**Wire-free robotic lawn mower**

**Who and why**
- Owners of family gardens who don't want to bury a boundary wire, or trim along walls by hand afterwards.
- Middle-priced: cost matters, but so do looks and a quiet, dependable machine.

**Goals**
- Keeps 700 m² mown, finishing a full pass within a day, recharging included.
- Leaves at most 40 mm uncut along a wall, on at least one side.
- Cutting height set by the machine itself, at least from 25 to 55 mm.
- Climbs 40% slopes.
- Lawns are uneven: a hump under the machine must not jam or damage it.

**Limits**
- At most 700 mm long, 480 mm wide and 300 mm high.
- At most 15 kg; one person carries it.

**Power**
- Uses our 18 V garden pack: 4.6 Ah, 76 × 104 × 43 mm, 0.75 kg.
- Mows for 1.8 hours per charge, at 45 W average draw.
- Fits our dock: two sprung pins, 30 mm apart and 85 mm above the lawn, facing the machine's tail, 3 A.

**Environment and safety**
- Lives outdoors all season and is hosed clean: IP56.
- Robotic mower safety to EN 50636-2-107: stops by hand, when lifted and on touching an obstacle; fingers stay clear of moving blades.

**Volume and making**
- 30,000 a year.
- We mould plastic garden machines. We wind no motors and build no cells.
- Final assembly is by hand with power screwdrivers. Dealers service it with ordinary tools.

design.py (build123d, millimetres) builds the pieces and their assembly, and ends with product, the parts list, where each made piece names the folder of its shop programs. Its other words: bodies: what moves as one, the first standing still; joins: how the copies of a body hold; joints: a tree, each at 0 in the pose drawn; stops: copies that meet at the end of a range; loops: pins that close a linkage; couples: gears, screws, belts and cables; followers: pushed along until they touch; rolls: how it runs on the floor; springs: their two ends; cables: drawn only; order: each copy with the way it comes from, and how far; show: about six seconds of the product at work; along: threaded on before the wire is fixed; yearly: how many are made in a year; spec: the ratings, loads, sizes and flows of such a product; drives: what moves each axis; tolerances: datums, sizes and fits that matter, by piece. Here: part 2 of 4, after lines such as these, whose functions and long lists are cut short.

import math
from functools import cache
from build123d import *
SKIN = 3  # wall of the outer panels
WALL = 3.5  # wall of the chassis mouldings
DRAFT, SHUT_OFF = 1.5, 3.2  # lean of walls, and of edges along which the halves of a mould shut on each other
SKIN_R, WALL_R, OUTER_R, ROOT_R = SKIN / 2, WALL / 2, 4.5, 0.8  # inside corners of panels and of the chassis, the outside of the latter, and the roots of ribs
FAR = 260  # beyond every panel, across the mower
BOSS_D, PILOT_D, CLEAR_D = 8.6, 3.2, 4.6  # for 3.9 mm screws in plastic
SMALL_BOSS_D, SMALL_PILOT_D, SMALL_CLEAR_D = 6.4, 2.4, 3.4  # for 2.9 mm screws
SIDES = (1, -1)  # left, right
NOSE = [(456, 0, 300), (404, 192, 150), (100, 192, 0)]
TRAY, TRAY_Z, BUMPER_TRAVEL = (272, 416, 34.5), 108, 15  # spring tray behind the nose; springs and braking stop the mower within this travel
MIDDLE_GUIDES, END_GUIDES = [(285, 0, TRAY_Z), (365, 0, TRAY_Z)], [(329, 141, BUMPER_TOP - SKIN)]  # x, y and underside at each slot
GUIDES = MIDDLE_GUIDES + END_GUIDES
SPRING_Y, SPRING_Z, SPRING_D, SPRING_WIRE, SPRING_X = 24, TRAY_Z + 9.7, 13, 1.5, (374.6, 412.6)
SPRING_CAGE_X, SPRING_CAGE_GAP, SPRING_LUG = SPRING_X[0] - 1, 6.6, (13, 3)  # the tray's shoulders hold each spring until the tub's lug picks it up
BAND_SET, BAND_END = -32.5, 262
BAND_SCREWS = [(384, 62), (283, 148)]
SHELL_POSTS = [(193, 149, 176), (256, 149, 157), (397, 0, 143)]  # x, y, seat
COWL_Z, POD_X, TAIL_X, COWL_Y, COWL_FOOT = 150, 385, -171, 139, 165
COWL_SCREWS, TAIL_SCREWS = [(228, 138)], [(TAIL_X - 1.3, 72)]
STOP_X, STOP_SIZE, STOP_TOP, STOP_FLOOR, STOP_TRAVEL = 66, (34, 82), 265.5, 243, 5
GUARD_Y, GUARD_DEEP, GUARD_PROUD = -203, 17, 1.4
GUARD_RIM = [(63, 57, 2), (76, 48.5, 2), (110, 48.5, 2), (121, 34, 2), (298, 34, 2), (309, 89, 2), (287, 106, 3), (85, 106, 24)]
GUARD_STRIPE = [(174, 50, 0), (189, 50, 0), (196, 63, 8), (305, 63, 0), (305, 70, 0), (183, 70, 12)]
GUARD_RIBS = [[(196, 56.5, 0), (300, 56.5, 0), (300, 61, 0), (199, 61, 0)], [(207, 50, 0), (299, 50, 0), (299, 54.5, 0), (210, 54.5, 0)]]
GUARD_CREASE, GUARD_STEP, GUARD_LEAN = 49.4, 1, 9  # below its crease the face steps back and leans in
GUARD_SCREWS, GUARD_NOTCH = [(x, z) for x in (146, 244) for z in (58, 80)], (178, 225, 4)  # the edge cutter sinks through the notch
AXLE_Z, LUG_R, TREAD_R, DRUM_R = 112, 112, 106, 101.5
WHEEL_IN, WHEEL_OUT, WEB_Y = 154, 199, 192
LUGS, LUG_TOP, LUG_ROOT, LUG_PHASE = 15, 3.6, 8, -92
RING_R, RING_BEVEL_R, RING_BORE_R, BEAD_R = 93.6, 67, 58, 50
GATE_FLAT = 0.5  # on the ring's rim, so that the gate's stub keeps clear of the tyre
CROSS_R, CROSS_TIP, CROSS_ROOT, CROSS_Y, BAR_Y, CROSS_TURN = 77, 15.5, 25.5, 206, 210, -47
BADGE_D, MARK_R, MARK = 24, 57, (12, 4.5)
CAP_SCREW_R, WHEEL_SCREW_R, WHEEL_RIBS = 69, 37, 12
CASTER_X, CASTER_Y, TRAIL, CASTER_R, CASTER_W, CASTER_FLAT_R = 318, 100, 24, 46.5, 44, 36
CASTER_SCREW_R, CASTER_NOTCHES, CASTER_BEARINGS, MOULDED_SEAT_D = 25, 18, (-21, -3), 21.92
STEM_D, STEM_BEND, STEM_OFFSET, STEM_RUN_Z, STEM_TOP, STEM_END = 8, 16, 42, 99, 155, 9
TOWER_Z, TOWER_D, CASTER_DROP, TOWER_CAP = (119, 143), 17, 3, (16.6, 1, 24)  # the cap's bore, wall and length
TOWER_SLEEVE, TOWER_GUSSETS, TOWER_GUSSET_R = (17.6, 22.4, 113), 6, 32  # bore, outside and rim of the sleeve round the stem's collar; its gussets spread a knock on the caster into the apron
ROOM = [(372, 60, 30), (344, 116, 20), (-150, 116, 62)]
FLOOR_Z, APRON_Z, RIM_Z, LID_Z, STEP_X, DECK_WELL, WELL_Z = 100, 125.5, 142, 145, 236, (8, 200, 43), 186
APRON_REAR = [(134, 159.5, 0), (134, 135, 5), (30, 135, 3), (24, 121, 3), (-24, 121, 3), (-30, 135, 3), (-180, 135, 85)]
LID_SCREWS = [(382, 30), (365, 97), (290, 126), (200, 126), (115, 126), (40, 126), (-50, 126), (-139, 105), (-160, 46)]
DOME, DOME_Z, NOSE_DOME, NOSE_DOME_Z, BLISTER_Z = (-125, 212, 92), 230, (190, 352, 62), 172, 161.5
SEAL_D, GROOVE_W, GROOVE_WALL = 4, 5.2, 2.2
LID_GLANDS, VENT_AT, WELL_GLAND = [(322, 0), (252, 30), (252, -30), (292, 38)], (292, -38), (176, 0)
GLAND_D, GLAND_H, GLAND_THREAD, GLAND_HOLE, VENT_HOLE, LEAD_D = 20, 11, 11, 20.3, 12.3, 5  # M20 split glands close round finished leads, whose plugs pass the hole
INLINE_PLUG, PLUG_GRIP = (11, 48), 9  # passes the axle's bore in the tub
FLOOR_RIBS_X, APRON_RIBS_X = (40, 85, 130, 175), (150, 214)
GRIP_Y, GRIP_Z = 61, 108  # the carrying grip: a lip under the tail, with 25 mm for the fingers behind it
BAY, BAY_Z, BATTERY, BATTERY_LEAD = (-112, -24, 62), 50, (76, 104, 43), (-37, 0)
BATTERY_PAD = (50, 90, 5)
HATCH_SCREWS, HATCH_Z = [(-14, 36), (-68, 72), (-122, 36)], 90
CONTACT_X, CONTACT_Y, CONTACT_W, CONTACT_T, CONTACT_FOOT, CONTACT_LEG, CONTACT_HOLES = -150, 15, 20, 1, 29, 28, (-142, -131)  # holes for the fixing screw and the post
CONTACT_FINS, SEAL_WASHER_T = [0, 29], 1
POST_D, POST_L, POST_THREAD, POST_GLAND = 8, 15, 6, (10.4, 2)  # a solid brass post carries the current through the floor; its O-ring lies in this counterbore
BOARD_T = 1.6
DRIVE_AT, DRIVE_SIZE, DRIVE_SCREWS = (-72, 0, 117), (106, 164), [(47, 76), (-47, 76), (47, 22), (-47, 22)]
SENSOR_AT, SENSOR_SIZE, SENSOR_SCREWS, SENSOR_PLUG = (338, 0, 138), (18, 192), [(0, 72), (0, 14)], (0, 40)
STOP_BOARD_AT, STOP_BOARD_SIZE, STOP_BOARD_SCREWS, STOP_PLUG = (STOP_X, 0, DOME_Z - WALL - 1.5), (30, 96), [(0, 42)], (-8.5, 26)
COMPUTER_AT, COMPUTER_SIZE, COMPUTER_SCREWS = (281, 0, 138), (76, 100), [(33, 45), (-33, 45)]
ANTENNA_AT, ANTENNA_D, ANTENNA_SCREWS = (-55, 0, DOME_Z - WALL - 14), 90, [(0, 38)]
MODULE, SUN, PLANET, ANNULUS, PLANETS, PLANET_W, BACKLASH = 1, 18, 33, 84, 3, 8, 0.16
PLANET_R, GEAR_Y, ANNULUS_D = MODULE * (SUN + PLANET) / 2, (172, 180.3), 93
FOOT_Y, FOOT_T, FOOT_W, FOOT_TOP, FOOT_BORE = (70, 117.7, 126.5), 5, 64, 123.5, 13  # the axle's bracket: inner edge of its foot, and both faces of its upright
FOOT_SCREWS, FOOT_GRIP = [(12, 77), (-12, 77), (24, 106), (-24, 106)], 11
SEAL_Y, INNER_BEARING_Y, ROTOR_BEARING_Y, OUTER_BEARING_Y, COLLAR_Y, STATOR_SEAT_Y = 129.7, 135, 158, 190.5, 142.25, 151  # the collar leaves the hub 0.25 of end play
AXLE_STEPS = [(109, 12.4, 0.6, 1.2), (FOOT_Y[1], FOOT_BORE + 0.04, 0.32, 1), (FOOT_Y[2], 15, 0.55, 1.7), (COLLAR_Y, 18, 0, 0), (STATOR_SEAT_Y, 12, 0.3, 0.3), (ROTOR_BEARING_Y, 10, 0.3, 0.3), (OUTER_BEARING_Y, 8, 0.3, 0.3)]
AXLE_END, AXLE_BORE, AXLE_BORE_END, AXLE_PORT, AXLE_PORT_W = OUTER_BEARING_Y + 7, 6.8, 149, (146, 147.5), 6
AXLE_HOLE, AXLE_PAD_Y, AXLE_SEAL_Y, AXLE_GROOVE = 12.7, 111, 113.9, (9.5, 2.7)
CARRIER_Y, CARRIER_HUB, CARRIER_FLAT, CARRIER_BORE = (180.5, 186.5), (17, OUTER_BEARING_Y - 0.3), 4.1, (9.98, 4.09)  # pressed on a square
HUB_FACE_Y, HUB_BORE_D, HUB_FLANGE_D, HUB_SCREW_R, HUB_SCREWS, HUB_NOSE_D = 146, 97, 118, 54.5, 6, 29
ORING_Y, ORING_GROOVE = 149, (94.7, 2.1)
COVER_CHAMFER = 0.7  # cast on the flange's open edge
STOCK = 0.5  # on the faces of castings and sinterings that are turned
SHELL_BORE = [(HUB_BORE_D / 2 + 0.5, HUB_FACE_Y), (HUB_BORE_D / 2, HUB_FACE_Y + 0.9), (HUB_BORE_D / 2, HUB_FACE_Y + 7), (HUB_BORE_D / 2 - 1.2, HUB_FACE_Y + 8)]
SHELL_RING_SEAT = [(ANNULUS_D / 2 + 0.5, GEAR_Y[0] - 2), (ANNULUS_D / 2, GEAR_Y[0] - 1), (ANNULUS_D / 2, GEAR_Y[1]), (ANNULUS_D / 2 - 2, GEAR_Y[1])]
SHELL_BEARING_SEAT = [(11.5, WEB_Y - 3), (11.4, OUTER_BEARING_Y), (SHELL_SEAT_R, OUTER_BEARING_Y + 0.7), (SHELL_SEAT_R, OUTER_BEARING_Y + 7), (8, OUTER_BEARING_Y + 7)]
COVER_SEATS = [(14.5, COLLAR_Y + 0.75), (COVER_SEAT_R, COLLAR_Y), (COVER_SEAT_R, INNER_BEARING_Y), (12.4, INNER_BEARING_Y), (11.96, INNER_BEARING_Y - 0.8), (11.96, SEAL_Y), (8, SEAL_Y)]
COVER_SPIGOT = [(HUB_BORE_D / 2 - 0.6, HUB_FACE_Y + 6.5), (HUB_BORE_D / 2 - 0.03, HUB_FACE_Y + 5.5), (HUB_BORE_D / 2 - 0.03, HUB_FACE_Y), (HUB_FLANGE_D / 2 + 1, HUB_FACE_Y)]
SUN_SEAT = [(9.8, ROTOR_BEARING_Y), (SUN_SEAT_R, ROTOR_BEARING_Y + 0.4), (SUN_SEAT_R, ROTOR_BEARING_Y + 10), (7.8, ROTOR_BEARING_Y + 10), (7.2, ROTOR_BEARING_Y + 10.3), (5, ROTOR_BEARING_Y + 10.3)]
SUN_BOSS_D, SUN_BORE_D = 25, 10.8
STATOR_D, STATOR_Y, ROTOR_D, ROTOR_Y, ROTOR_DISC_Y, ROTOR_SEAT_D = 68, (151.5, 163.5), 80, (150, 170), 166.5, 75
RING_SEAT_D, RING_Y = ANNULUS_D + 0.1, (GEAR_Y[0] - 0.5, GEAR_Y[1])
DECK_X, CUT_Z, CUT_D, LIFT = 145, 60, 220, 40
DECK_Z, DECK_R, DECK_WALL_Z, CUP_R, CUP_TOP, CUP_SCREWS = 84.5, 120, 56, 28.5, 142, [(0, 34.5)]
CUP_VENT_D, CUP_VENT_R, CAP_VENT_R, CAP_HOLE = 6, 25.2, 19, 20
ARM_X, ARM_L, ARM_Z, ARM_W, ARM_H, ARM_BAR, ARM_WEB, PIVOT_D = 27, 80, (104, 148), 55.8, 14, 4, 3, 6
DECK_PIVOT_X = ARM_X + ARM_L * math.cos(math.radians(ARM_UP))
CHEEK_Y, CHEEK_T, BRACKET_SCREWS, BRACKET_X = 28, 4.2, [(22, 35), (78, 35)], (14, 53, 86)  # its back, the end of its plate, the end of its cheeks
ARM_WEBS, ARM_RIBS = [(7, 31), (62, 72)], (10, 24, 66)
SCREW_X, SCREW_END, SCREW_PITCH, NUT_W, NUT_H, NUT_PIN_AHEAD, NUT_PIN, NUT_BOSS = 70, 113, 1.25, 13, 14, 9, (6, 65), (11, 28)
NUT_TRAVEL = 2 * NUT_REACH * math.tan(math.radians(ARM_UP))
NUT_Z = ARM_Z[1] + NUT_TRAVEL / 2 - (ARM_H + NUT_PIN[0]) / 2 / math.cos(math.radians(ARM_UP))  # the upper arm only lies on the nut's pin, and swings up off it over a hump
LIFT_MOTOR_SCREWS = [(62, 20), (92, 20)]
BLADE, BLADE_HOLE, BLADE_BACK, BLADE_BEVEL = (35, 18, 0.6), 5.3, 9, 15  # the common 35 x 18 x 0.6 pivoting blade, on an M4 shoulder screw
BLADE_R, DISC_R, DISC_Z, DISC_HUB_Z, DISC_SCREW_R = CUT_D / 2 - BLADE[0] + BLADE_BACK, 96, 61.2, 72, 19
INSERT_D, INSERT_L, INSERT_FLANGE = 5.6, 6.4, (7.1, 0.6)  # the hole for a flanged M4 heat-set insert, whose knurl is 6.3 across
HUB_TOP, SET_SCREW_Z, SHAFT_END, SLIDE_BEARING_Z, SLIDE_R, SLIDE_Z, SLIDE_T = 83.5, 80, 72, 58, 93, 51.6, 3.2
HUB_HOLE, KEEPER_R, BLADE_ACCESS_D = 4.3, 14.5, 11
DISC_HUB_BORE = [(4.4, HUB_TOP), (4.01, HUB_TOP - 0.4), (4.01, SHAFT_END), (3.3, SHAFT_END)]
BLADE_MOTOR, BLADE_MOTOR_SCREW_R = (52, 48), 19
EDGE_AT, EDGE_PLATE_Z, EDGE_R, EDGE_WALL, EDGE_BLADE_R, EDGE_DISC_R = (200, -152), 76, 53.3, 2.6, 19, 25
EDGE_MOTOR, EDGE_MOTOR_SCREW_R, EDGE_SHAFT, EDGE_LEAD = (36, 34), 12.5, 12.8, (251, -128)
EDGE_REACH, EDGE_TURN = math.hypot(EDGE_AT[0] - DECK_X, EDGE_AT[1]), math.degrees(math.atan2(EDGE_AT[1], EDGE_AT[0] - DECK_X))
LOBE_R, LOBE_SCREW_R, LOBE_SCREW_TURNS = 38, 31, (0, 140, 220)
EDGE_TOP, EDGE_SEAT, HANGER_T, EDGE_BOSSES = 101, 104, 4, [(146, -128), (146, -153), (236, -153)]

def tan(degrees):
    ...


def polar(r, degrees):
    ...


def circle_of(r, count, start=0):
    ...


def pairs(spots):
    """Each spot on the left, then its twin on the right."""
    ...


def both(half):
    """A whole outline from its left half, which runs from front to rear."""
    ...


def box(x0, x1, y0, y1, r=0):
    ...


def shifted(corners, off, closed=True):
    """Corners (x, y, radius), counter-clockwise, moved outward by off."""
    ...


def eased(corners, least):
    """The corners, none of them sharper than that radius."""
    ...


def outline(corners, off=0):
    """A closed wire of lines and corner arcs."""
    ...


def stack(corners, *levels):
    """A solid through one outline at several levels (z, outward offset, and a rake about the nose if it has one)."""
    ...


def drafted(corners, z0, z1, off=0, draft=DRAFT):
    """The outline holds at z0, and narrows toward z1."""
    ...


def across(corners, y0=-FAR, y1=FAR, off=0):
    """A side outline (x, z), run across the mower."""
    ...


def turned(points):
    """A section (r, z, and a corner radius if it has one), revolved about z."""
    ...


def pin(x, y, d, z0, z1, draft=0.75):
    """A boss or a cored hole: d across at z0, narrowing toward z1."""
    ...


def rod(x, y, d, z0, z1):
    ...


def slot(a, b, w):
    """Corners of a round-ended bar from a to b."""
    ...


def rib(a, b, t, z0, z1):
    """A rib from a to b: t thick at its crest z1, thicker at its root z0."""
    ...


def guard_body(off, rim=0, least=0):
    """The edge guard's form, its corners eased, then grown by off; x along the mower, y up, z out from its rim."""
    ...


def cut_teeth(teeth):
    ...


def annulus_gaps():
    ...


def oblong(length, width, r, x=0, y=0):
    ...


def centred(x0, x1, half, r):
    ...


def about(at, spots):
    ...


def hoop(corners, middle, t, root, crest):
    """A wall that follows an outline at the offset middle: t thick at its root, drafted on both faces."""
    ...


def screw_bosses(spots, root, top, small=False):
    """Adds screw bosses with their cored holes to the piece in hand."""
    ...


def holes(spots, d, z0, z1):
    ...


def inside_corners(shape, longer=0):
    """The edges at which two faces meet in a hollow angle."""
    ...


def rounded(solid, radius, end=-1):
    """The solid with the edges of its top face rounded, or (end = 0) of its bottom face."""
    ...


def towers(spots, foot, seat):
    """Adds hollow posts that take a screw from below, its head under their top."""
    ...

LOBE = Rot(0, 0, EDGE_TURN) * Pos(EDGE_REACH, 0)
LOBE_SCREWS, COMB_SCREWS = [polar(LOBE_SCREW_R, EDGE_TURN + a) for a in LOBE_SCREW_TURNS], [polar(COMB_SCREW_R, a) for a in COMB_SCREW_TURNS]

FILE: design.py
def guard_undercut(wall=0):
    """What the lean below the crease takes off the guard's face; with a wall, off the room behind it."""
    low, high, deep = GUARD_RIM[3][1] - 2, GUARD_CREASE + wall, GUARD_DEEP - GUARD_STEP - wall
    section = [(low, deep - (high - low) * tan(GUARD_LEAN), 0), (high - 0.6, deep, 0), (high, deep + GUARD_STEP + 0.2, 0), (high, 30, 0), (low, 30, 0)]
    return Solid.extrude(Plane.YZ.offset(GUARD_RIM[2][0] - 2) * Face(outline(section)), (220, 0, 0))


def guard_notch(off=0):
    return drafted(box(*GUARD_NOTCH[:2], GUARD_RIM[3][1] - 4, GUARD_RIM[3][1] + 6), -1, GUARD_NOTCH[2] + off, off, 20)


def hanger_draft(z):
    """How far each face of the guard bracket's wall has drawn in at that height."""
    return 0.05 + (EDGE_TOP + 1 - z) * tan(0.55)


def make_edge_guard():
    with BuildPart() as guard:
        add(guard_body(0) - guard_undercut())
        add([drafted(shape, 4, 25) & guard_body(GUARD_PROUD) for shape in GUARD_RIBS])
        add([guard_body(-2.6, -1, OUTER_R) - guard_undercut(2.6), guard_notch()], mode=Mode.SUBTRACT)
        fillet(inside_corners(guard, 100).sort_by(Axis.Y)[0], 1.3)
        for x, z in GUARD_SCREWS:
            screw_bosses([(x, z)], GUARD_DEEP - 1.8, -hanger_draft(z))
    return guard.part


def make_guard_stripe():
    with BuildPart() as stripe:
        add(guard_body(GUARD_PROUD + 0.4))
        add(drafted(GUARD_STRIPE, 4, 25), mode=Mode.INTERSECT)
        add(guard_body(0), mode=Mode.SUBTRACT)
    return stripe.part


# ---------------------------------------------------------------- chassis


def seal_groove(corners, root, crest):
    return [hoop(corners, side * (GROOVE_W + GROOVE_WALL) / 2, GROOVE_WALL, root, crest) for side in SIDES]


def axle_bore(side, out=FOOT_Y[1] + 1):
    """The bore in the tub's wall, with a lead-in for the O-ring."""
    r, mouth = AXLE_HOLE / 2, FOOT_Y[1] - 0.2
    return Pos(0, 0, AXLE_Z) * Rot(-90 * side, 0, 0) * turned([(0, AXLE_PAD_Y - 1), (r, AXLE_PAD_Y - 1), (r, mouth - 1.5), (r + 0.7, mouth), (r + 0.7, out), (0, out)])


def blind_bosses(spots, depth):
    """Adds closed bosses on the tub's floor, for screws from below."""
    add([pin(x, y, BOSS_D, FLOOR_Z + depth + SKIN + 1, FLOOR_Z + 1, -0.6) for x, y in spots])
    add([pin(x, y, PILOT_D, FLOOR_Z, FLOOR_Z + depth + 1, 0.5) for x, y in spots], mode=Mode.SUBTRACT)


def make_tub():
    room, well, bay, top, floor = both(ROOM), centred(*DECK_WELL, 14), centred(*BAY, 14), APRON_Z + WALL, FLOOR_Z + WALL
    apron = both([*shifted(both(NOSE), BAND_SET)[:2], *APRON_REAR])
    ahead = lambda x, z0, z1, way: drafted(box(x, 500, -FAR, FAR), z0, z1, draft=way * DRAFT)
    grip = lambda off, z0, z1, way: drafted(apron, z0, z1, off, way) & drafted(centred(-200, ROOM[-1][0] + 1 - off, GRIP_Y + off, 0), z0, z1, draft=way)
    with BuildPart() as tub:
        # the sunk floor, the apron with the grip under its tail, and the rim
        add(drafted(room, top, FLOOR_Z, WALL / 2, 1) - ahead(STEP_X + WALL / 2, top + 1, FLOOR_Z - 1, -1))
        fillet(tub.faces().sort_by(Axis.Z)[0].edges() + tub.faces().sort_by(Axis.X)[-1].edges().filter_by(lambda edge: edge.length < 2 * GRIP_Y), OUTER_R)
        add([stack(box(-FAR, 500, -FAR, FAR), (APRON_Z, 0), (top, 0)), drafted(room, top, RIM_Z, WALL / 2, 0.75)])
        add(grip(-0.3, APRON_Z + 1, GRIP_Z, 1) - grip(-0.3 - WALL, APRON_Z, GRIP_Z - 1, -1))
        # the room inside, with its step, and the well
        step = ahead(STEP_X - WALL / 2, top, FLOOR_Z, -1)
        add(drafted(room, RIM_Z, floor, (RIM_Z - top) * tan(1) - WALL / 2, 1) - rounded(step, OUTER_R), mode=Mode.SUBTRACT)
        add(rounded(drafted(well, FLOOR_Z, WELL_Z + WALL, WALL, 1), OUTER_R))
        add(drafted(well, FLOOR_Z - 1, WELL_Z, draft=1), mode=Mode.SUBTRACT)
        fillet(tub.faces().sort_by(Axis.Z)[0].inner_wires()[0].edges(), OUTER_R)
        fillet(inside_corners(tub, 5), WALL_R)
        # ribs that stiffen the floor beside the well and the apron, and the groove of the battery hatch's seal
        add([rib((x, y * 46), (x, y * 114.5), 2.2, floor - 1, top - 6) for x in FLOOR_RIBS_X for y in SIDES])
        add([rib((x, y * 117.5), (x, y * 157), 2.2, top - 1, top + 8) for x in APRON_RIBS_X for y in SIDES])
        add(seal_groove(bay, FLOOR_Z, FLOOR_Z - 6))
        fillet(inside_corners(tub, 5), ROOT_R)
        add(stack(apron, (BAY_Z, 0), (DOME_Z, 0)), mode=Mode.INTERSECT)
        # fins that shield the charging contacts, and ribs that brace the bosses of the edge guard and the skirt
        add([rib((CONTACT_X + 0.3, y), (CONTACT_HOLES[0], y), 2, floor - 0.5, FLOOR_Z - CONTACT_LEG - 1) for _, y in pairs([(0, y) for y in CONTACT_FINS])])
        add([rib((x, y), (x, math.copysign(end, y)), 2.2, APRON_Z + 1, EDGE_SEAT + 2) for (x, wide), end in zip(EDGE_BOSSES[1:], (116, 138)) for y in (wide, -wide)])
        # in the well's roof: the seal of the lift screw, and the seats of its motor, of the lift bracket and of the gland
        add(pin(SCREW_X, 0, 18, WELL_Z + 1, WELL_Z - 1.5, 3))
        add([rod(SCREW_X, 0, 10.5, WELL_Z - 3, WELL_Z + 5), rod(SCREW_X, 0, 13.2, WELL_Z + 1, WELL_Z + 5)], mode=Mode.SUBTRACT)
        add([pin(x, y, SMALL_BOSS_D, WELL_Z - 7, WELL_Z + 1, -1) for x, y in pairs(LIFT_MOTOR_SCREWS)])
        add([pin(x, y, SMALL_PILOT_D, WELL_Z + WALL, WELL_Z - 5.2, 0.5) for x, y in pairs(LIFT_MOTOR_SCREWS)], mode=Mode.SUBTRACT)
        holes(pairs(BRACKET_SCREWS), CLEAR_D, WELL_Z - 1, WELL_Z + 5)
        holes([WELL_GLAND], GLAND_HOLE, WELL_Z - 1, WELL_Z + 5)
        # the axles pass the wall in pads; their brackets are screwed to the floor from below
        pad = across([(-9.6, floor - 1, 0), (9.6, floor - 1, 0), (9.2, AXLE_Z + 9.2, 9), (-9.2, AXLE_Z + 9.2, 9)], -ROOM[-1][1], ROOM[-1][1])
        add(pad - drafted(centred(-20, 20, AXLE_PAD_Y, 0), AXLE_Z + 10, floor - 2, draft=1))
        add([axle_bore(side) for side in SIDES], mode=Mode.SUBTRACT)
        blind_bosses(pairs(FOOT_SCREWS), FOOT_GRIP)
        # seats of the battery hatch under the floor, and of the charging contacts behind it
        add([pin(x, y, BOSS_D, HATCH_Z, FLOOR_Z + 1, -0.6) for x, y in pairs(HATCH_SCREWS)])
        add([pin(x, y, PILOT_D, HATCH_Z, FLOOR_Z + 1, 0.5) for x, y in pairs(HATCH_SCREWS)], mode=Mode.SUBTRACT)
        holes([BATTERY_LEAD], 14, FLOOR_Z - 1, floor + 1)
        blind_bosses(pairs([(CONTACT_HOLES[0], CONTACT_Y)]), 13 - CONTACT_T)
        holes(pairs([(CONTACT_HOLES[1], CONTACT_Y)]), POST_D + 0.2, FLOOR_Z - 1, floor + 1)
        holes(pairs([(CONTACT_HOLES[1], CONTACT_Y)]), POST_GLAND[0], FLOOR_Z - 1, FLOOR_Z + POST_GLAND[1])
        # seats of the boards, the lid and the outer panels
        screw_bosses(about(DRIVE_AT, pairs(DRIVE_SCREWS)), floor - 0.8, DRIVE_AT[2], small=True)
        screw_bosses(about(SENSOR_AT, pairs(SENSOR_SCREWS)) + about(COMPUTER_AT, pairs(COMPUTER_SCREWS)), top - 0.8, SENSOR_AT[2], small=True)
        screw_bosses(pairs(LID_SCREWS), top - 0.8, LID_Z)
        towers(pairs(COWL_SCREWS), APRON_Z, COWL_FOOT)
        screw_bosses(pairs([(x, -y) for x, y in EDGE_BOSSES]), APRON_Z + 0.8, EDGE_SEAT)
        for x, y, seat in SHELL_POSTS:
            towers(pairs([(x, y)]), APRON_Z, seat)
        holes(pairs(BAND_SCREWS + TAIL_SCREWS), CLEAR_D, APRON_Z - 1, top + 1)
        holes([EDGE_LEAD], INLINE_PLUG[0] + 2, APRON_Z - 1, top + 1)
        # bumper guides with their gussets, and spring lugs with a lead-in
        add([pin(x, y, BOSS_D, z - 0.3, APRON_Z + 1, -0.6) for x, y, z in pairs(GUIDES)] + [pin(x, y, BOSS_D, z + 14, top - 1, -1) for x, y, z in pairs(END_GUIDES)])
        add([pin(x, y, PILOT_D, z - 0.3, max(z + 12.6, APRON_Z + 0.5), 0.5) for x, y, z in pairs(GUIDES)], mode=Mode.SUBTRACT)
        add([rib(*about((x, y), [polar(3.2, a), polar(11, a)]), 2, APRON_Z + 1, TRAY_Z + SKIN + 1.5) for x, y, _ in MIDDLE_GUIDES for a in (90, 180, 270)])
        (long, wide), x, tip = SPRING_LUG, SPRING_X[0], TRAY_Z + SKIN + 0.6
        lug = across([(x - long + 3, tip, 0), (x - 1.6, tip, 0), (x, tip + 2.4, 0), (x, APRON_Z + 1, 0), (x - long, APRON_Z + 1, 0)])
        add([lug & drafted(box(x - long - 1, x + 1, y - wide / 2, y + wide / 2), tip, APRON_Z + 1, draft=-0.6) for _, y in pairs([(0, SPRING_Y)])])
        # caster towers, each on a gusseted sleeve under the apron
        swivels, (bore, outside, rim) = pairs([(CASTER_X, CASTER_Y)]), TOWER_SLEEVE
        add([pin(x, y, TOWER_D, top - 1, TOWER_Z[1], 0.75) for x, y in swivels] + [pin(x, y, outside, rim, APRON_Z + 1, -0.75) for x, y in swivels])
        fillet(inside_corners(tub, 3 * TOWER_D).filter_by(lambda edge: edge.is_closed and math.dist((edge.center().X, abs(edge.center().Y)), swivels[0]) < outside), WALL_R)
        slope = turned([(0, rim + 0.5), (outside / 2 + 1.5, rim + 0.5), (TOWER_GUSSET_R + 1, APRON_Z + 0.5), (0, APRON_Z + 0.5)])
        gussets = [slope & rib(*ends, 2.2, APRON_Z + 1, rim) for ends in zip(circle_of(outside / 2, TOWER_GUSSETS), circle_of(TOWER_GUSSET_R + 1, TOWER_GUSSETS))]
        add([Pos(x, y) * gusset for x, y in swivels for gusset in gussets])
        add([pin(x, y, bore, rim, TOWER_Z[0], 1) for x, y in swivels], mode=Mode.SUBTRACT)
        holes(swivels, 10, *TOWER_Z)
    return tub.part


def make_lid():
    room, top = both(ROOM), LID_Z + WALL
    edge = GROOVE_W / 2 + GROOVE_WALL + ROOT_R + 0.2
    domes = lambda off, z0, r: [rounded(drafted(centred(*plan, corner), z0, z + off, off), r) for plan, corner, z in ((DOME, 45, DOME_Z), (NOSE_DOME, 25, NOSE_DOME_Z))]
    blisters = lambda off, z0, r: [rounded(pin(x, y, 27 + 2 * off, z0, BLISTER_Z + off, DRAFT), r) for x, y in pairs([(CASTER_X, CASTER_Y)])]
    with BuildPart() as lid:
        add(stack(room, (LID_Z, edge), (top, edge)))
        add(domes(0, LID_Z + 0.5, OUTER_R) + blisters(0, LID_Z + 0.5, OUTER_R))
        fillet(inside_corners(lid), WALL_R)
        add(domes(-WALL, LID_Z - 0.5, WALL_R), mode=Mode.SUBTRACT)
        fillet(lid.faces().sort_by(Axis.Z)[0].inner_wires()[0].edges(), OUTER_R)
        add(blisters(-WALL, LID_Z - 0.5, ROOT_R), mode=Mode.SUBTRACT)
        add(seal_groove(room, LID_Z, LID_Z - 6))
        add([rib((x, -87), (x, 87), 2, DOME_Z - 2, DOME_Z - 12) for x in (10, 120)])
        fillet(inside_corners(lid, 100), ROOT_R)
        add([rod(x, y, 13, LID_Z, top) for x, y in pairs(LID_SCREWS)])
        # the stop board lies close under the roof, so its blind bosses stand outside; the stop button's well rests on them
        blind = about(STOP_BOARD_AT, pairs(STOP_BOARD_SCREWS))
        add([pin(x, y, SMALL_BOSS_D, end, DOME_Z - 1, -1) for x, y in blind for end in (STOP_BOARD_AT[2], STOP_FLOOR - SKIN)])
        add([pin(x, y, SMALL_PILOT_D, STOP_BOARD_AT[2], STOP_FLOOR - 2 * SKIN, 0.55) for x, y in blind], mode=Mode.SUBTRACT)
        screw_bosses(about(ANTENNA_AT, pairs(ANTENNA_SCREWS)), DOME_Z - WALL + 0.8, ANTENNA_AT[2], small=True)
        holes(pairs(LID_SCREWS), CLEAR_D, LID_Z - 1, top + 1)
        holes(LID_GLANDS, GLAND_HOLE, NOSE_DOME_Z - 5, NOSE_DOME_Z + 1)
        holes([VENT_AT], VENT_HOLE, NOSE_DOME_Z - 5, NOSE_DOME_Z + 1)
    return lid.part

def cord(corners):
    """A ring of round sealing cord along an outline, its top at z = 0."""
    path = Pos(0, 0, -SEAL_D / 2) * outline(corners)
    with BuildPart() as seal:
        with BuildSketch(Plane(path @ 0, z_dir=path % 0)):
            Circle(SEAL_D / 2)
        sweep(path=path)
    return seal.part


def make_lid_seal():
    return cord(both(ROOM))


def make_hatch_seal():
    return cord(centred(*BAY, 14))


def make_battery_hatch():
    bay, rim, middle = centred(*BAY, 14), FLOOR_Z - SEAL_D * 0.75, sum(BAY[:2]) / 2
    with BuildPart() as hatch:
        add(rounded(stack(bay, (BAY_Z, 0.7), (HATCH_Z - 1, 1.7), (rim, 1.55)), OUTER_R, 0))
        lugs = [oblong(16, 24, 5, x, y - math.copysign(6, y)) if abs(y) > BAY[2] else oblong(24, 16, 5, x - math.copysign(6, x - middle), y) for x, y in pairs(HATCH_SCREWS)]
        add([drafted(lug, HATCH_Z, HATCH_Z - WALL) for lug in lugs])
        add(rounded(stack(bay, (BAY_Z + WALL, -2.6), (rim + 1, -1.4)), WALL_R, 0), mode=Mode.SUBTRACT)
        add([rib((middle + x, side * (BATTERY[1] / 2 + 1.7)), (middle + x, side * (BAY[2] - 2)), 2, BAY_Z + 2, HATCH_Z - 8) for x in (-20, 20) for side in SIDES])
        add([rib((middle + side * (BATTERY[0] / 2 + 1.7), y), (middle + side * ((BAY[1] - BAY[0]) / 2 - 2), y), 2, BAY_Z + 2, HATCH_Z - 8) for y in (-24, 24) for side in SIDES])
        fillet(inside_corners(hatch, 10), ROOT_R)
        holes(pairs(HATCH_SCREWS), CLEAR_D, HATCH_Z - 5, HATCH_Z + 1)
    return hatch.part


def make_battery_pad():
    with BuildPart() as pad:
        with BuildSketch():
            RectangleRounded(*BATTERY_PAD[:2], 5)
        extrude(amount=BATTERY_PAD[2])
    return pad.part


def make_charging_contact():
    t = CONTACT_T
    with BuildPart() as contact:
        add(across([(0, 0, 2 * t), (0, -CONTACT_LEG, 0), (t, -CONTACT_LEG, 0), (t, -t, t), (CONTACT_FOOT, -t, 0), (CONTACT_FOOT, 0, 0)], -CONTACT_W / 2, CONTACT_W / 2))
        holes([(x - CONTACT_X, 0) for x in CONTACT_HOLES], 4.3, -2, 1)
    return contact.part


def board(size, screws):
    with BuildPart() as plate:
        with BuildSketch():
            RectangleRounded(*size, 3)
            with Locations(*pairs(screws)):
                Circle(1.6, mode=Mode.SUBTRACT)
        extrude(amount=BOARD_T)
    return plate.part


def make_drive_board():
    return board(DRIVE_SIZE, DRIVE_SCREWS)


def make_sensor_board():
    return board(SENSOR_SIZE, SENSOR_SCREWS)


def make_stop_board():
    return board(STOP_BOARD_SIZE, STOP_BOARD_SCREWS)


# ---------------------------------------------------------------- drive wheel and hub motor: z runs out along the axle, y is up


def axle_profile():
    """The axle's outline (r, z) from its inner end, with a lead-in at each step."""
    points, before = [], 0
    for z, d, deep, long in AXLE_STEPS:
        step = [(before / 2, z), (d / 2 - deep, z), (d / 2, z + long)] if before < d else [(before / 2, z - long), (before / 2 - deep, z), (d / 2, z)]
        points += dict.fromkeys((round(r, 3), z) for r, z in step if r)
        before = d
    return points + [(before / 2, AXLE_END - 0.5), (before / 2 - 0.5, AXLE_END)]


def make_axle():
    r, start, groove = AXLE_BORE / 2, AXLE_STEPS[0][0], [AXLE_SEAL_Y - side * AXLE_GROOVE[1] / 2 for side in SIDES]
    with BuildPart() as axle:
        add(turned([(r + 0.6, start), *axle_profile(), (0, AXLE_END), (0, AXLE_BORE_END + r / tan(70)), (r, AXLE_BORE_END), (r, start + 0.6 / tan(30))]))
        add(rod(0, 0, 14, *groove) - rod(0, 0, AXLE_GROOVE[0], *groove), mode=Mode.SUBTRACT)
        add([Rot(0, 0, 90 * k) * stack(box(-9, 9, CARRIER_FLAT, 9), (CARRIER_Y[0], 0), (OUTER_BEARING_Y, 0)) for k in range(4)], mode=Mode.SUBTRACT)
        add(slot_across(*((0, z) for z in AXLE_PORT), AXLE_PORT_W, 0, 10), mode=Mode.SUBTRACT)
    return axle.part


def axle_bracket_section():
    """Across the extrusion (y up, z out along the axle): a foot under the tub's floor, and an upright against its wall."""
    (edge, inner, outer), top, seat = FOOT_Y, FOOT_TOP - AXLE_Z, FLOOR_Z - AXLE_Z
    return [(seat - FOOT_T, edge, 1), (seat, edge, 1), (seat, inner, 0.4), (top, inner, 1), (top, outer, 1), (seat - FOOT_T, outer, 3)]


def make_axle_bracket():
    r, (_, inner, outer) = FOOT_BORE / 2, FOOT_Y
    with BuildPart() as bracket:
        extrude(Plane.YZ * Face(outline(axle_bracket_section())), FOOT_W / 2, both=True)
        add(turned([(0, inner), (r, inner), (r, outer - 0.2), (r + 0.2, outer), (0, outer)]), mode=Mode.SUBTRACT)
        add([bore_across(x, z, CLEAR_D, -AXLE_Z, FLOOR_Z - AXLE_Z + 1) for x, z in FOOT_SCREWS], mode=Mode.SUBTRACT)
    return bracket.part


def bored(contour, way=1):
    """What a boring tool takes out along a contour; way is the direction that it runs in along z."""
    (r, z), end = contour[0], contour[-1][1]
    return turned([(0, z - way), (r, z - way), *contour, (0, end)][::way])


def hub_shell_casting():
    face, bore, seat, bearing = HUB_FACE_Y - STOCK, HUB_BORE_D / 2 - STOCK, ANNULUS_D / 2 - STOCK, OUTER_BEARING_Y + 7
    with BuildPart() as shell:
        add(turned([(bore + 0.25, face), (HUB_FLANGE_D / 2 + STOCK, face), (HUB_FLANGE_D / 2 + 0.3, HUB_FACE_Y + 3.5), (52, HUB_FACE_Y + 3.5, 1), (50, WEB_Y, 3), (HUB_NOSE_D / 2, WEB_Y), (HUB_NOSE_D / 2 - 0.3, bearing + 3.5, 1), (0, bearing + 3.5),
                    (0, bearing + 1), (8.6, bearing + 1), (8.8, bearing - STOCK), (10.3, bearing - STOCK), (10.8, WEB_Y - 3), (44.6, WEB_Y - 3, 1),
                    (45.1, GEAR_Y[1] - STOCK), (seat - 0.25, GEAR_Y[1] - STOCK), (seat + 0.25, GEAR_Y[0] - 1), (47.1, GEAR_Y[0] - 2), (bore - 0.2, HUB_FACE_Y + 7.5)]))
        add([pin(x, y, 7.6, HUB_FACE_Y + 2, HUB_FACE_Y + 8, 3) for x, y in circle_of(HUB_SCREW_R, HUB_SCREWS)])
        add([pin(x, y, 8.6, WEB_Y - 2, GEAR_Y[1] + 0.7, 3) for x, y in circle_of(WHEEL_SCREW_R, 4)])
    return shell.part


def make_hub_shell():
    with BuildPart() as shell:
        add(hub_shell_casting())
        add(rod(0, 0, HUB_FLANGE_D, HUB_FACE_Y, CROSS_Y), mode=Mode.INTERSECT)
        add([bored(SHELL_BORE), bored(SHELL_RING_SEAT), bored(SHELL_BEARING_SEAT)], mode=Mode.SUBTRACT)
        holes(circle_of(HUB_SCREW_R, HUB_SCREWS), 3, HUB_FACE_Y - 1, HUB_FACE_Y + 9)
        holes(circle_of(WHEEL_SCREW_R, 4), 4, WEB_Y - 7.5, WEB_Y + 1)
        holes(circle_of(WHEEL_SCREW_R, 4), 3.3, WEB_Y - 9, WEB_Y)
    return shell.part


def hub_cover_casting():
    face, spigot, rim = HUB_FACE_Y + STOCK, HUB_BORE_D / 2 + STOCK, HUB_FLANGE_D / 2
    with BuildPart() as cover:
        add(turned([(8.4, SEAL_Y - 2.2), (14.6, SEAL_Y - 2.2, 1), (14.9, INNER_BEARING_Y - 3), (17, INNER_BEARING_Y - 2), (17.4, HUB_FACE_Y - 5.5), (19.5, HUB_FACE_Y - 3.5),
                    (rim - COVER_CHAMFER, HUB_FACE_Y - 3.5), (rim + 0.3, HUB_FACE_Y - 3.2 + COVER_CHAMFER), (rim + STOCK, face),
                    (spigot + 0.2, face), (spigot - 0.2, HUB_FACE_Y + 6.5), (45, HUB_FACE_Y + 6.5), (44.6, HUB_FACE_Y - 0.5, 1), (18, HUB_FACE_Y - 0.5), (15, COLLAR_Y + 0.75), (13.6, COLLAR_Y + 0.75), (13.25, INNER_BEARING_Y + STOCK),
                    (11.6, INNER_BEARING_Y + STOCK), (11.3, SEAL_Y + STOCK), (8.6, SEAL_Y + STOCK)]))
        add([pin(x, y, 3.8, face, HUB_FACE_Y - 4, 2) for x, y in circle_of(HUB_SCREW_R, HUB_SCREWS)], mode=Mode.SUBTRACT)
    return cover.part


def make_hub_cover():
    (root, width), (r, top), outside = ORING_GROOVE, COVER_SPIGOT[0], COVER_SPIGOT[-1][0]
    with BuildPart() as cover:
        add(hub_cover_casting())
        add(rod(0, 0, HUB_FLANGE_D, SEAL_Y - 5, top + 1), mode=Mode.INTERSECT)
        add([bored(COVER_SEATS, -1), turned([(r, top + 1), *COVER_SPIGOT, (outside, top + 1)]), turned(box(root / 2, outside, ORING_Y - width / 2, ORING_Y + width / 2))], mode=Mode.SUBTRACT)
    return cover.part


def sun_hub_sintering():
    bore, floor, boss_r, seat = SUN_SEAT[1][0] - STOCK, SUN_SEAT[2][1] - STOCK, SUN_BOSS_D / 2, ROTOR_SEAT_D / 2 + STOCK
    with BuildPart() as hub:
        add(turned([(boss_r, ROTOR_BEARING_Y), (boss_r, ROTOR_DISC_Y), (seat, ROTOR_DISC_Y), (seat, ROTOR_Y[1]), (0, ROTOR_Y[1]), (0, floor), (bore, floor), (bore, ROTOR_BEARING_Y)]))
        extrude(Pos(0, 0, ROTOR_Y[1]) * cut_teeth(SUN), GEAR_Y[1] - ROTOR_Y[1] - 0.1, dir=(0, 0, 1))
        holes([(0, 0)], SUN_BORE_D, ROTOR_BEARING_Y, GEAR_Y[1])
    return hub.part


def make_sun_hub():
    with BuildPart() as hub:
        add(sun_hub_sintering())
        add([bored(SUN_SEAT), turned(box(ROTOR_SEAT_D / 2, ROTOR_D / 2, ROTOR_DISC_Y, ROTOR_Y[1]))], mode=Mode.SUBTRACT)
    return hub.part


def make_planet():
    low, high = GEAR_Y
    with BuildPart() as planet:
        extrude(Pos(0, 0, high) * cut_teeth(PLANET), PLANET_W, dir=(0, 0, -1))
        add([pin(0, 0, 25.4, low, high - 5.6, 2), turned([(4.9, high + 0.1), (5.1, high - 2.8), (12.5, high - 2.8), (12.7, high + 0.1)])], mode=Mode.SUBTRACT)
        holes([(0, 0)], 5.2, low, high)
    return planet.part


def ring_gear_body(stock):
    r, (low, high) = RING_SEAT_D / 2, RING_Y
    with BuildPart() as ring:
        add(turned([(0, low), (r + stock, low), *([(r + stock, high)] if stock else [(r, high - 0.3), (r - 0.3, high)]), (0, high)]))
        extrude(Pos(0, 0, low) * annulus_gaps(), high - low, dir=(0, 0, 1), mode=Mode.SUBTRACT)
    return ring.part


def make_ring_gear():
    return ring_gear_body(0)


def carrier_plan():
    with BuildSketch() as plan:
        RegularPolygon(PLANET_R + 12, PLANETS)
        fillet(plan.vertices(), 6)
    return plan.sketch


def flatted_bore(d, flat, count=4):
    with BuildSketch() as bore:
        Circle(d / 2)
        with PolarLocations(flat + d / 2, count, 90):
            Rectangle(d, d, mode=Mode.SUBTRACT)
    return bore.sketch


def carrier_body(hole):
    with BuildPart() as carrier:
        extrude(Pos(0, 0, CARRIER_Y[0]) * carrier_plan(), CARRIER_Y[1] - CARRIER_Y[0])
        add(rod(0, 0, CARRIER_HUB[0], CARRIER_Y[1], CARRIER_HUB[1]))
        extrude(Pos(0, 0, CARRIER_Y[0]) * flatted_bore(*CARRIER_BORE), 12, mode=Mode.SUBTRACT)
        holes(circle_of(PLANET_R, PLANETS), hole, *CARRIER_Y)
    return carrier.part


def make_planet_carrier():
    return carrier_body(4)


def make_wheel_rim():
    face = WEB_Y + WALL
    with BuildPart() as rim:
        add(turned([(HUB_NOSE_D / 2 + 0.15, WEB_Y), (BEAD_R + 1, WEB_Y), (BEAD_R + 1.6, WEB_Y + 1.5), (RING_BORE_R - 2.6, WEB_Y + 1.5), (RING_BORE_R - 2, WEB_Y), (DRUM_R - WALL - 0.6, WEB_Y, 2), (DRUM_R - WALL, WHEEL_IN), (DRUM_R, WHEEL_IN), (DRUM_R - 0.6, face),
                    (RING_BORE_R - 0.3, face), (RING_BORE_R - 0.9, face + 1.5), (BEAD_R + 0.6, face + 1.5), (BEAD_R, face), (HUB_NOSE_D / 2 + 0.15, face)]))
        add(turned([(HUB_FLANGE_D / 2 + 1.6, WHEEL_IN + 6), (HUB_FLANGE_D / 2 + 4, WHEEL_IN + 6), (HUB_FLANGE_D / 2 + 4.4, WEB_Y + 1), (HUB_FLANGE_D / 2 + 1.2, WEB_Y + 1)]))
        add([rib(polar(HUB_FLANGE_D / 2 + 3.6, a), polar(DRUM_R - 3, a), 2.2, WEB_Y + 1, WHEEL_IN + 8) for a in ((k + 0.5) * 360 / WHEEL_RIBS for k in range(WHEEL_RIBS))])
        holes(circle_of(WHEEL_SCREW_R, 4), CLEAR_D, WEB_Y - 1, face + 1)
        holes(circle_of(CAP_SCREW_R, 4), SMALL_CLEAR_D, WEB_Y - 1, face + 1)
    return rim.part


def make_tyre():
    middle, face = (WHEEL_IN + WHEEL_OUT) / 2, WEB_Y + WALL
    lug = [(TREAD_R - 2, -LUG_ROOT / 2, 0), (LUG_R, -LUG_TOP / 2, 0.8), (LUG_R, LUG_TOP / 2, 0.8), (TREAD_R - 2, LUG_ROOT / 2, 0)]
    with BuildPart() as tyre:
        add(turned([(DRUM_R, WHEEL_IN), (TREAD_R - 0.4, WHEEL_IN), (TREAD_R, middle), (TREAD_R - 0.4, WHEEL_OUT, 1), (RING_R + 0.4, WHEEL_OUT), (RING_R + 0.3, face), (DRUM_R - 0.6, face)]))
        add([Rot(0, 0, (k + row / 2) * 360 / LUGS) * drafted(lug, middle, end, draft=0.75) for k in range(LUGS) for row, end in enumerate((WHEEL_OUT - 0.6, WHEEL_IN + 0.6))])
    return tyre.part


def make_wheel_ring():
    face = WEB_Y + WALL
    with BuildPart() as ring:
        add(turned([(RING_BORE_R, face), (RING_R, face), (RING_R - 0.1, WHEEL_OUT, 0.8), (RING_BEVEL_R, WHEEL_OUT), (RING_BORE_R + 0.1, face + 1.4)]))
        add(turned([(RING_BEVEL_R + 9, face - 1), (RING_R - 3, face - 1), (RING_R - 3.2, face + 1), (RING_BEVEL_R + 9.2, face + 1)]), mode=Mode.SUBTRACT)
        add(drafted(centred(RING_R - GATE_FLAT, RING_R + 2, 20, 0), face, WHEEL_OUT, draft=-DRAFT), mode=Mode.SUBTRACT)
        holes(circle_of(CAP_SCREW_R, 4), SMALL_BOSS_D + 0.6, face - 1, WHEEL_OUT + 1)
    return ring.part


def make_hub_cap():
    arm = [(CROSS_R, -CROSS_TIP, 4), (CROSS_R, CROSS_TIP, 4), (CROSS_ROOT, CROSS_ROOT, 4)]
    cross = [(*tuple(Vector(x, y).rotate(Axis.Z, 90 * k))[:2], r) for k in range(4) for x, y, r in arm]
    bar = both([(CROSS_R - 1.6, CROSS_TIP - 1.8, 4), (0, CROSS_ROOT - 2.5, 150), (1.6 - CROSS_R, CROSS_TIP - 1.8, 4)])
    with BuildPart() as cap:
        add(stack(cross, (WHEEL_OUT, 0), (CROSS_Y - 1.5, -0.15), (CROSS_Y, -1.5)))
        add(stack(bar, (CROSS_Y - 1, 0), (BAR_Y, -3.2)))
        fillet(inside_corners(cap, 20), ROOT_R)
        rooms = stack(cross, (WHEEL_OUT - 1, -2.4), (CROSS_Y - 2.4, -2.8)), stack(eased(bar, 6), (CROSS_Y - 3, -2), (BAR_Y - 2.6, -4.6))
        add([rounded(room, ROOT_R) for room in rooms], mode=Mode.SUBTRACT)
        add(pin(0, 0, BADGE_D, BAR_Y + 0.1, BAR_Y - 0.6, 20), mode=Mode.SUBTRACT)
        add([drafted(oblong(*MARK, 1.5, side * MARK_R), BAR_Y + 0.1, BAR_Y - 0.8, draft=15) for side in SIDES], mode=Mode.SUBTRACT)
        add([pin(x, y, SMALL_BOSS_D, WEB_Y + WALL, CROSS_Y - 0.6 + 2.6 * (abs(x) > 1), -0.6) for x, y in circle_of(CAP_SCREW_R, 4)])
        add([pin(x, y, SMALL_PILOT_D, WEB_Y + WALL, CROSS_Y - 2.4 + 2.6 * (abs(x) > 1), 0.5) for x, y in circle_of(CAP_SCREW_R, 4)], mode=Mode.SUBTRACT)
    return cap.part


# ---------------------------------------------------------------- casters: z runs outboard along the axle


def caster_bowl(depth, way):
    r, w = CASTER_R - depth, CASTER_W / 2 - depth
    points = [(0, 0), (r, 0), (r - 0.15, w * 0.45, 14 - depth), (CASTER_FLAT_R + 2 - depth / 2, w, 9 - depth), (0, w)]
    return turned([(x, way * z, *rest) for x, z, *rest in (points if way > 0 else points[::-1])])


def caster_half(way):
    """Starts a wheel half in the piece in hand: the bowl and the notches of its tread."""
    add(caster_bowl(0, way))
    add(caster_bowl(WALL, way), mode=Mode.SUBTRACT)
    notch = stack(oblong(12, 4, 1.5, CASTER_R + 1), (way * 3, 0), (way * 21, 0.6)) - Pos(0, 0, way * 0.1) * caster_bowl(1, way)
    add([Rot(0, 0, k * 360 / CASTER_NOTCHES) * notch for k in range(CASTER_NOTCHES)], mode=Mode.SUBTRACT)


def make_caster_wheel():
    low, high, side, seat = *CASTER_BEARINGS, -CASTER_W / 2, MOULDED_SEAT_D / 2
    with BuildPart() as wheel:
        caster_half(-1)
        add(pin(0, 0, 27.2, high + 7, side + 1, -0.6))
        add(turned([(0, side), (11.5, side), (seat + 0.06, low), (seat, low + 4.5), (seat, low + 7), (9.55, low + 7), (9.7, high), (seat, high), (seat, high + 2.5), (seat + 0.06, high + 6.5), (11.4, high + 7), (0, high + 7)]), mode=Mode.SUBTRACT)
        screw_bosses(circle_of(CASTER_SCREW_R, 3), side + 2.6, -1.5, small=True)
    return wheel.part


def make_caster_cover():
    spots = circle_of(CASTER_SCREW_R, 3)
    with BuildPart() as cover:
        caster_half(1)
        add([pin(x, y, 10.6, -1.5, CASTER_W / 2 - 1, -0.75) for x, y in spots])
        add([pin(x, y, 6.4, 1.5, CASTER_W / 2 + 1, -0.75) for x, y in spots], mode=Mode.SUBTRACT)
        holes(spots, SMALL_CLEAR_D, -2, 2)
    return cover.part


def stem_path(side):
    y = -side * STEM_OFFSET
    return [(0, 0, STEM_TOP), (0, 0, STEM_RUN_Z), (-TRAIL, y, STEM_RUN_Z), (-TRAIL, y, CASTER_R), (-TRAIL, side * STEM_END, CASTER_R)]


def make_left_caster_stem():
    with BuildPart() as stem:
        with BuildLine():
            FilletPolyline(*stem_path(1), radius=STEM_BEND)
        with BuildSketch(Plane.XY.offset(STEM_TOP)):
            Circle(STEM_D / 2)
        sweep()
    return stem.part


def make_right_caster_stem():
    return mirror(make_left_caster_stem(), Plane.XZ)


# ---------------------------------------------------------------- deck and lift


def cheeks(x0, x1, y, root, tip):
    """Two plates that carry the arms' pins, drafted from their root."""
    return [drafted(box(x0, x1, *sorted((side * y, side * (y + CHEEK_T))), 1), root, tip, draft=0.55) for side in SIDES]


def bore_across(x, z, d, y0=-40, y1=40):
    return Pos(x, 0, z) * Rot(-90, 0, 0) * rod(0, 0, d, y0, y1)


def slot_across(a, b, w, y0=-40, y1=40):
    """A round-ended slot between two centres (x, z), run along y."""
    with BuildSketch(Plane.XZ.offset(-y0)) as section:
        SlotCenterPoint(((a[0] + b[0]) / 2, (a[1] + b[1]) / 2), b, w)
    return Solid.extrude(section.sketch.face(), (0, y1 - y0, 0))


def deck_pivots(y0=-40, y1=40):
    return [bore_across(DECK_PIVOT_X - DECK_X, z + LIFT / 2, PIVOT_D + 0.1, y0, y1) for z in ARM_Z]


def nut_slot(y0=-40, y1=40):
    """Guides the nut's pin, and stops it at both ends of the lift."""
    x, play = SCREW_X + NUT_PIN_AHEAD, 0.15
    return slot_across((x, NUT_Z - NUT_TRAVEL + play), (x, NUT_Z - play), NUT_PIN[0] + 2 * play, y0, y1)


def key_hole(y1=DECK_R + 1):
    """Lets a key reach the set screw of the disc's hub."""
    return bore_across(0, SET_SCREW_Z, 6, DECK_R - 6, y1)


def arm_holes(y0=-40, y1=40):
    return [bore_across(x, 0, PIVOT_D + 0.2, y0, y1) for x in (0, ARM_L)]


def make_deck():
    top, pivot = DECK_Z + WALL, DECK_PIVOT_X - DECK_X
    with BuildPart() as deck:
        add(turned([(0, DECK_Z), (DECK_R - 3.8, DECK_Z, 2), (DECK_R - 3.3, DECK_WALL_Z), (DECK_R - 0.5, DECK_WALL_Z), (DECK_R, top), (0, top)]))
        # the guard wall is cut back at the front, where the grass comes in
        add(drafted(box(75, 140, -FAR, FAR), DECK_WALL_Z - 1, DECK_Z - 10, draft=25), mode=Mode.SUBTRACT)
        add(turned([(CUP_R, top - 1), (CUP_R + 3.8, top - 1), (CUP_R + 3.2, CUP_TOP), (CUP_R + 0.6, CUP_TOP)]))
        add(cheeks(pivot - 10, pivot + 15, CHEEK_Y, top - 1, ARM_Z[1] + LIFT / 2 + 8))
        add([rib((pivot + 10, side * (CHEEK_Y + 3)), (pivot + 10, side * (CHEEK_Y + 8.5)), 1.6, top - 1, CUP_TOP) for side in SIDES])
        add([rib(polar(CUP_R + 3, a), polar(DECK_R - 6, a), 2.2, top - 1, top + 5) for a in (0, 45, 90, 135, 225, 270, 315)])
        add([pin(x, y, SMALL_BOSS_D, CUP_TOP, top - 1, -0.55) for x, y in pairs(CUP_SCREWS)])
        add([pin(x, y, SMALL_PILOT_D, CUP_TOP, CUP_TOP - 8, 0.55) for x, y in pairs(CUP_SCREWS)], mode=Mode.SUBTRACT)
        holes([(0, 0)], 16, DECK_Z - 1, top + 1)
        holes(circle_of(BLADE_MOTOR_SCREW_R, 4, 45), CLEAR_D, DECK_Z - 1, top + 1)
        holes(circle_of(CUP_VENT_R, 4), CUP_VENT_D, DECK_Z - 1, top + 1)  # drain the cup, and let air past the motor
        add([*deck_pivots(), key_hole()], mode=Mode.SUBTRACT)
        # the lobe that carries the edge cutter, whose blades pass under the guard wall
        seat, edge = EDGE_PLATE_Z + SKIN, (EDGE_AT[0] - DECK_X, EDGE_AT[1])
        plan = slot((-70, 0), (0, 0), 2 * LOBE_R)
        add(LOBE * (drafted(plan, top, seat, draft=1) - drafted(plan, DECK_Z, seat - 1, -3, -1)) - rod(0, 0, 2 * DECK_R - 3, seat - 1, top + 1))
        add([LOBE * rib((CUP_R + 1.5 - EDGE_REACH, side * 9), (12, side * 25), 2.2, top - 1, top + 5) for side in SIDES])
        add([pin(x, y, BOSS_D, end, top - 0.5, -0.6) for x, y in about(edge, LOBE_SCREWS) for end in (seat, top + 5)])
        add([pin(x, y, PILOT_D, seat, top + 2.5, 0.5) for x, y in about(edge, LOBE_SCREWS)], mode=Mode.SUBTRACT)
        add([pin(*edge, EDGE_MOTOR[0] + 4, seat, top + 1, 1), pin(*edge, 2 * (EDGE_R - EDGE_WALL) + 1, DECK_WALL_Z - 1, CUT_Z + 6, 1.5) & rod(0, 0, 2 * DECK_R + 1, 0, DECK_Z)], mode=Mode.SUBTRACT)
        add([pin(x - DECK_X, y, 9, top + 1, seat - 1, -0.6) for x, y in (pairs(COWL_SCREWS)[1], EDGE_BOSSES[-1])], mode=Mode.SUBTRACT)  # let the screws above through, and their driver
    return deck.part


def make_motor_cap():
    top = CUP_TOP + SKIN
    with BuildPart() as cap:
        add(turned([(CAP_HOLE / 2, CUP_TOP), (CUP_R - 1.8, CUP_TOP), (CUP_R - 1.7, CUP_TOP - 3), (CUP_R + 0.1, CUP_TOP - 3), (CUP_R + 0.4, CUP_TOP - 2.6), (CUP_R + 0.45, CUP_TOP), (CUP_R + 3, CUP_TOP), (CUP_R + 2.95, top), (CAP_HOLE / 2, top)]))
        add([drafted(oblong(8, 12, 3.8, x, y - math.copysign(2, y)), CUP_TOP, top) for x, y in pairs(CUP_SCREWS)])
        holes(pairs(CUP_SCREWS), SMALL_CLEAR_D, CUP_TOP, top)
        holes(circle_of(CAP_VENT_R, 6), CUP_VENT_D, CUP_TOP, top)
    return cap.part


def make_lift_bracket():
    (back, middle, front), under, wide = BRACKET_X, WELL_Z - WALL, BRACKET_SCREWS[0][1] + 5.5
    plate = both([(middle, CHEEK_Y - 2.5, 2), (front + 2, CHEEK_Y - 2.5, 2), (front + 2, wide, 2), (back - 2, wide, 9)])
    walls = both([(back + 4, CHEEK_Y, WALL_R + 0.25), (front, CHEEK_Y, 1), (front, CHEEK_Y + CHEEK_T, 1), (back, CHEEK_Y + CHEEK_T, OUTER_R)])
    with BuildPart() as bracket:
        # the cheeks and the back, rounded into each other and into the plate
        add([rounded(drafted(plate, under, WELL_Z), 1), drafted(walls, under, ARM_Z[0] - 8, draft=0.55)])
        add(rounded(drafted(centred(ARM_X + 11, 2 * front, FAR, 0), ARM_Z[0] - 9, NUT_Z - NUT_TRAVEL - 10, draft=0.55), WALL_R), mode=Mode.SUBTRACT)
        fillet(inside_corners(bracket), WALL_R)
        add([pin(x, y, BOSS_D, WELL_Z - 12, WELL_Z - 1, -1) for x, y in pairs(BRACKET_SCREWS)])
        add([pin(x, y, PILOT_D - 0.1, WELL_Z, WELL_Z - 13, -0.55) for x, y in pairs(BRACKET_SCREWS)], mode=Mode.SUBTRACT)
        add([*(bore_across(ARM_X, z, PIVOT_D + 0.1) for z in ARM_Z), nut_slot()], mode=Mode.SUBTRACT)
    return bracket.part


def make_lift_arm():
    inside = ARM_W / 2 - ARM_BAR
    with BuildPart() as arm:
        with BuildSketch(Plane.XZ):
            SlotCenterPoint((ARM_L / 2, 0), (ARM_L, 0), ARM_H)
        extrude(amount=ARM_W, both=True)
        add(stack(centred(-20, 100, ARM_W / 2, 0), (-8, -0.1), (0, 0), (8, -0.1)), mode=Mode.INTERSECT)
        add(stack(centred(-20, 100, inside, 0), (-8, 0.2), (0, 0), (8, 0.2)), mode=Mode.SUBTRACT)
        # two cross members, with room for the nut between them
        add([stack(centred(x0, x1, inside + 1, 0), (-ARM_WEB / 2, 0), (ARM_WEB / 2, 0)) for x0, x1 in ARM_WEBS])
        add([rib((x, -inside), (x, inside), 2.2, 0, way * 6) for x in ARM_RIBS for way in SIDES])
        add(arm_holes(), mode=Mode.SUBTRACT)
    return arm.part


def nut_body(bore):
    with BuildPart() as nut:
        add([pin(0, 0, NUT_W, 0, way * NUT_H / 2) for way in SIDES])
        add(bore_across(NUT_PIN_AHEAD, 0, NUT_BOSS[0], -NUT_BOSS[1] / 2, NUT_BOSS[1] / 2))
        add([rod(0, 0, bore, -NUT_H / 2, NUT_H / 2), bore_across(NUT_PIN_AHEAD, 0, NUT_PIN[0] - 0.08)], mode=Mode.SUBTRACT)
    return nut.part


def make_lift_nut():
    return nut_body(8)


def disc_hub_profile():
    return [(0, SLIDE_BEARING_Z + 0.2), (3.6, SLIDE_BEARING_Z + 0.2), (3.99, SLIDE_BEARING_Z + 0.6), (3.99, SLIDE_BEARING_Z + 7), (6, SLIDE_BEARING_Z + 7), (6, DISC_HUB_Z), (DISC_SCREW_R + 5, DISC_HUB_Z),
            (DISC_SCREW_R + 5, DISC_HUB_Z + 4.5), (10, DISC_HUB_Z + 4.5), (10, HUB_TOP), (0, HUB_TOP)]


def make_disc_hub():
    with BuildPart() as hub:
        add(turned(disc_hub_profile()))
        add(bored(DISC_HUB_BORE, -1), mode=Mode.SUBTRACT)
        holes([(0, 0)], HUB_HOLE, SLIDE_BEARING_Z, SHAFT_END)
        holes(circle_of(DISC_SCREW_R, 3, 30), 4, DISC_HUB_Z, HUB_TOP)
        add(Pos(0, 0, SET_SCREW_Z) * Rot(-90, 0, 0) * rod(0, 0, 4, 0, 11), mode=Mode.SUBTRACT)
    return hub.part


def blade_seats(spots, z):
    """Adds bosses for the inserts that take the blade screws; the counterbore sets each flange flush."""
    flange, thick = INSERT_FLANGE
    add([pin(x, y, 11, z + 8.5, z + 1, -1) for x, y in spots])
    holes(spots, flange + 0.2, z, z + thick)
    holes(spots, INSERT_D, z, z + INSERT_L + 0.6)
    add([pin(x, y, 4.3, z, z + 9, 0.5) for x, y in spots], mode=Mode.SUBTRACT)


def make_blade_disc():
    with BuildPart() as disc:
        add(turned([(6.1, DISC_HUB_Z - SKIN), (30, DISC_HUB_Z - SKIN, 6), (52, DISC_Z, 6), (DISC_R, DISC_Z), (DISC_R - 0.2, DISC_Z + 7), (DISC_R - 2.6, DISC_Z + 7), (DISC_R - 2.8, DISC_Z + SKIN), (52.6, DISC_Z + SKIN, 6), (30.6, DISC_HUB_Z, 6), (6.6, DISC_HUB_Z), (6.1, DISC_HUB_Z - 0.5)]))
        blade_seats(circle_of(BLADE_R, 3), DISC_Z)
        holes(circle_of(DISC_SCREW_R, 3, 30), CLEAR_D, DISC_HUB_Z - 4, DISC_HUB_Z + 1)
    return disc.part


def blade_outline():
    length, width, _ = BLADE
    return both([(length - BLADE_BACK, width / 2, 0), (4 - BLADE_BACK, width / 2, 0), (-BLADE_BACK, width / 2 - 4, 0)])

def make_blade():
    _, width, t = BLADE
    run = t / tan(BLADE_BEVEL)
    with BuildPart() as blade:
        extrude(Face(outline(blade_outline())), t, dir=(0, 0, 1))
        with BuildSketch(Plane.YZ):
            Polygon((-width / 2, 0), (width / 2, 0), (width / 2 - run, t), (run - width / 2, t), align=None)
        extrude(amount=40, both=True, mode=Mode.INTERSECT)
        holes([(0, 0)], BLADE_HOLE, 0, t)
    return blade.part
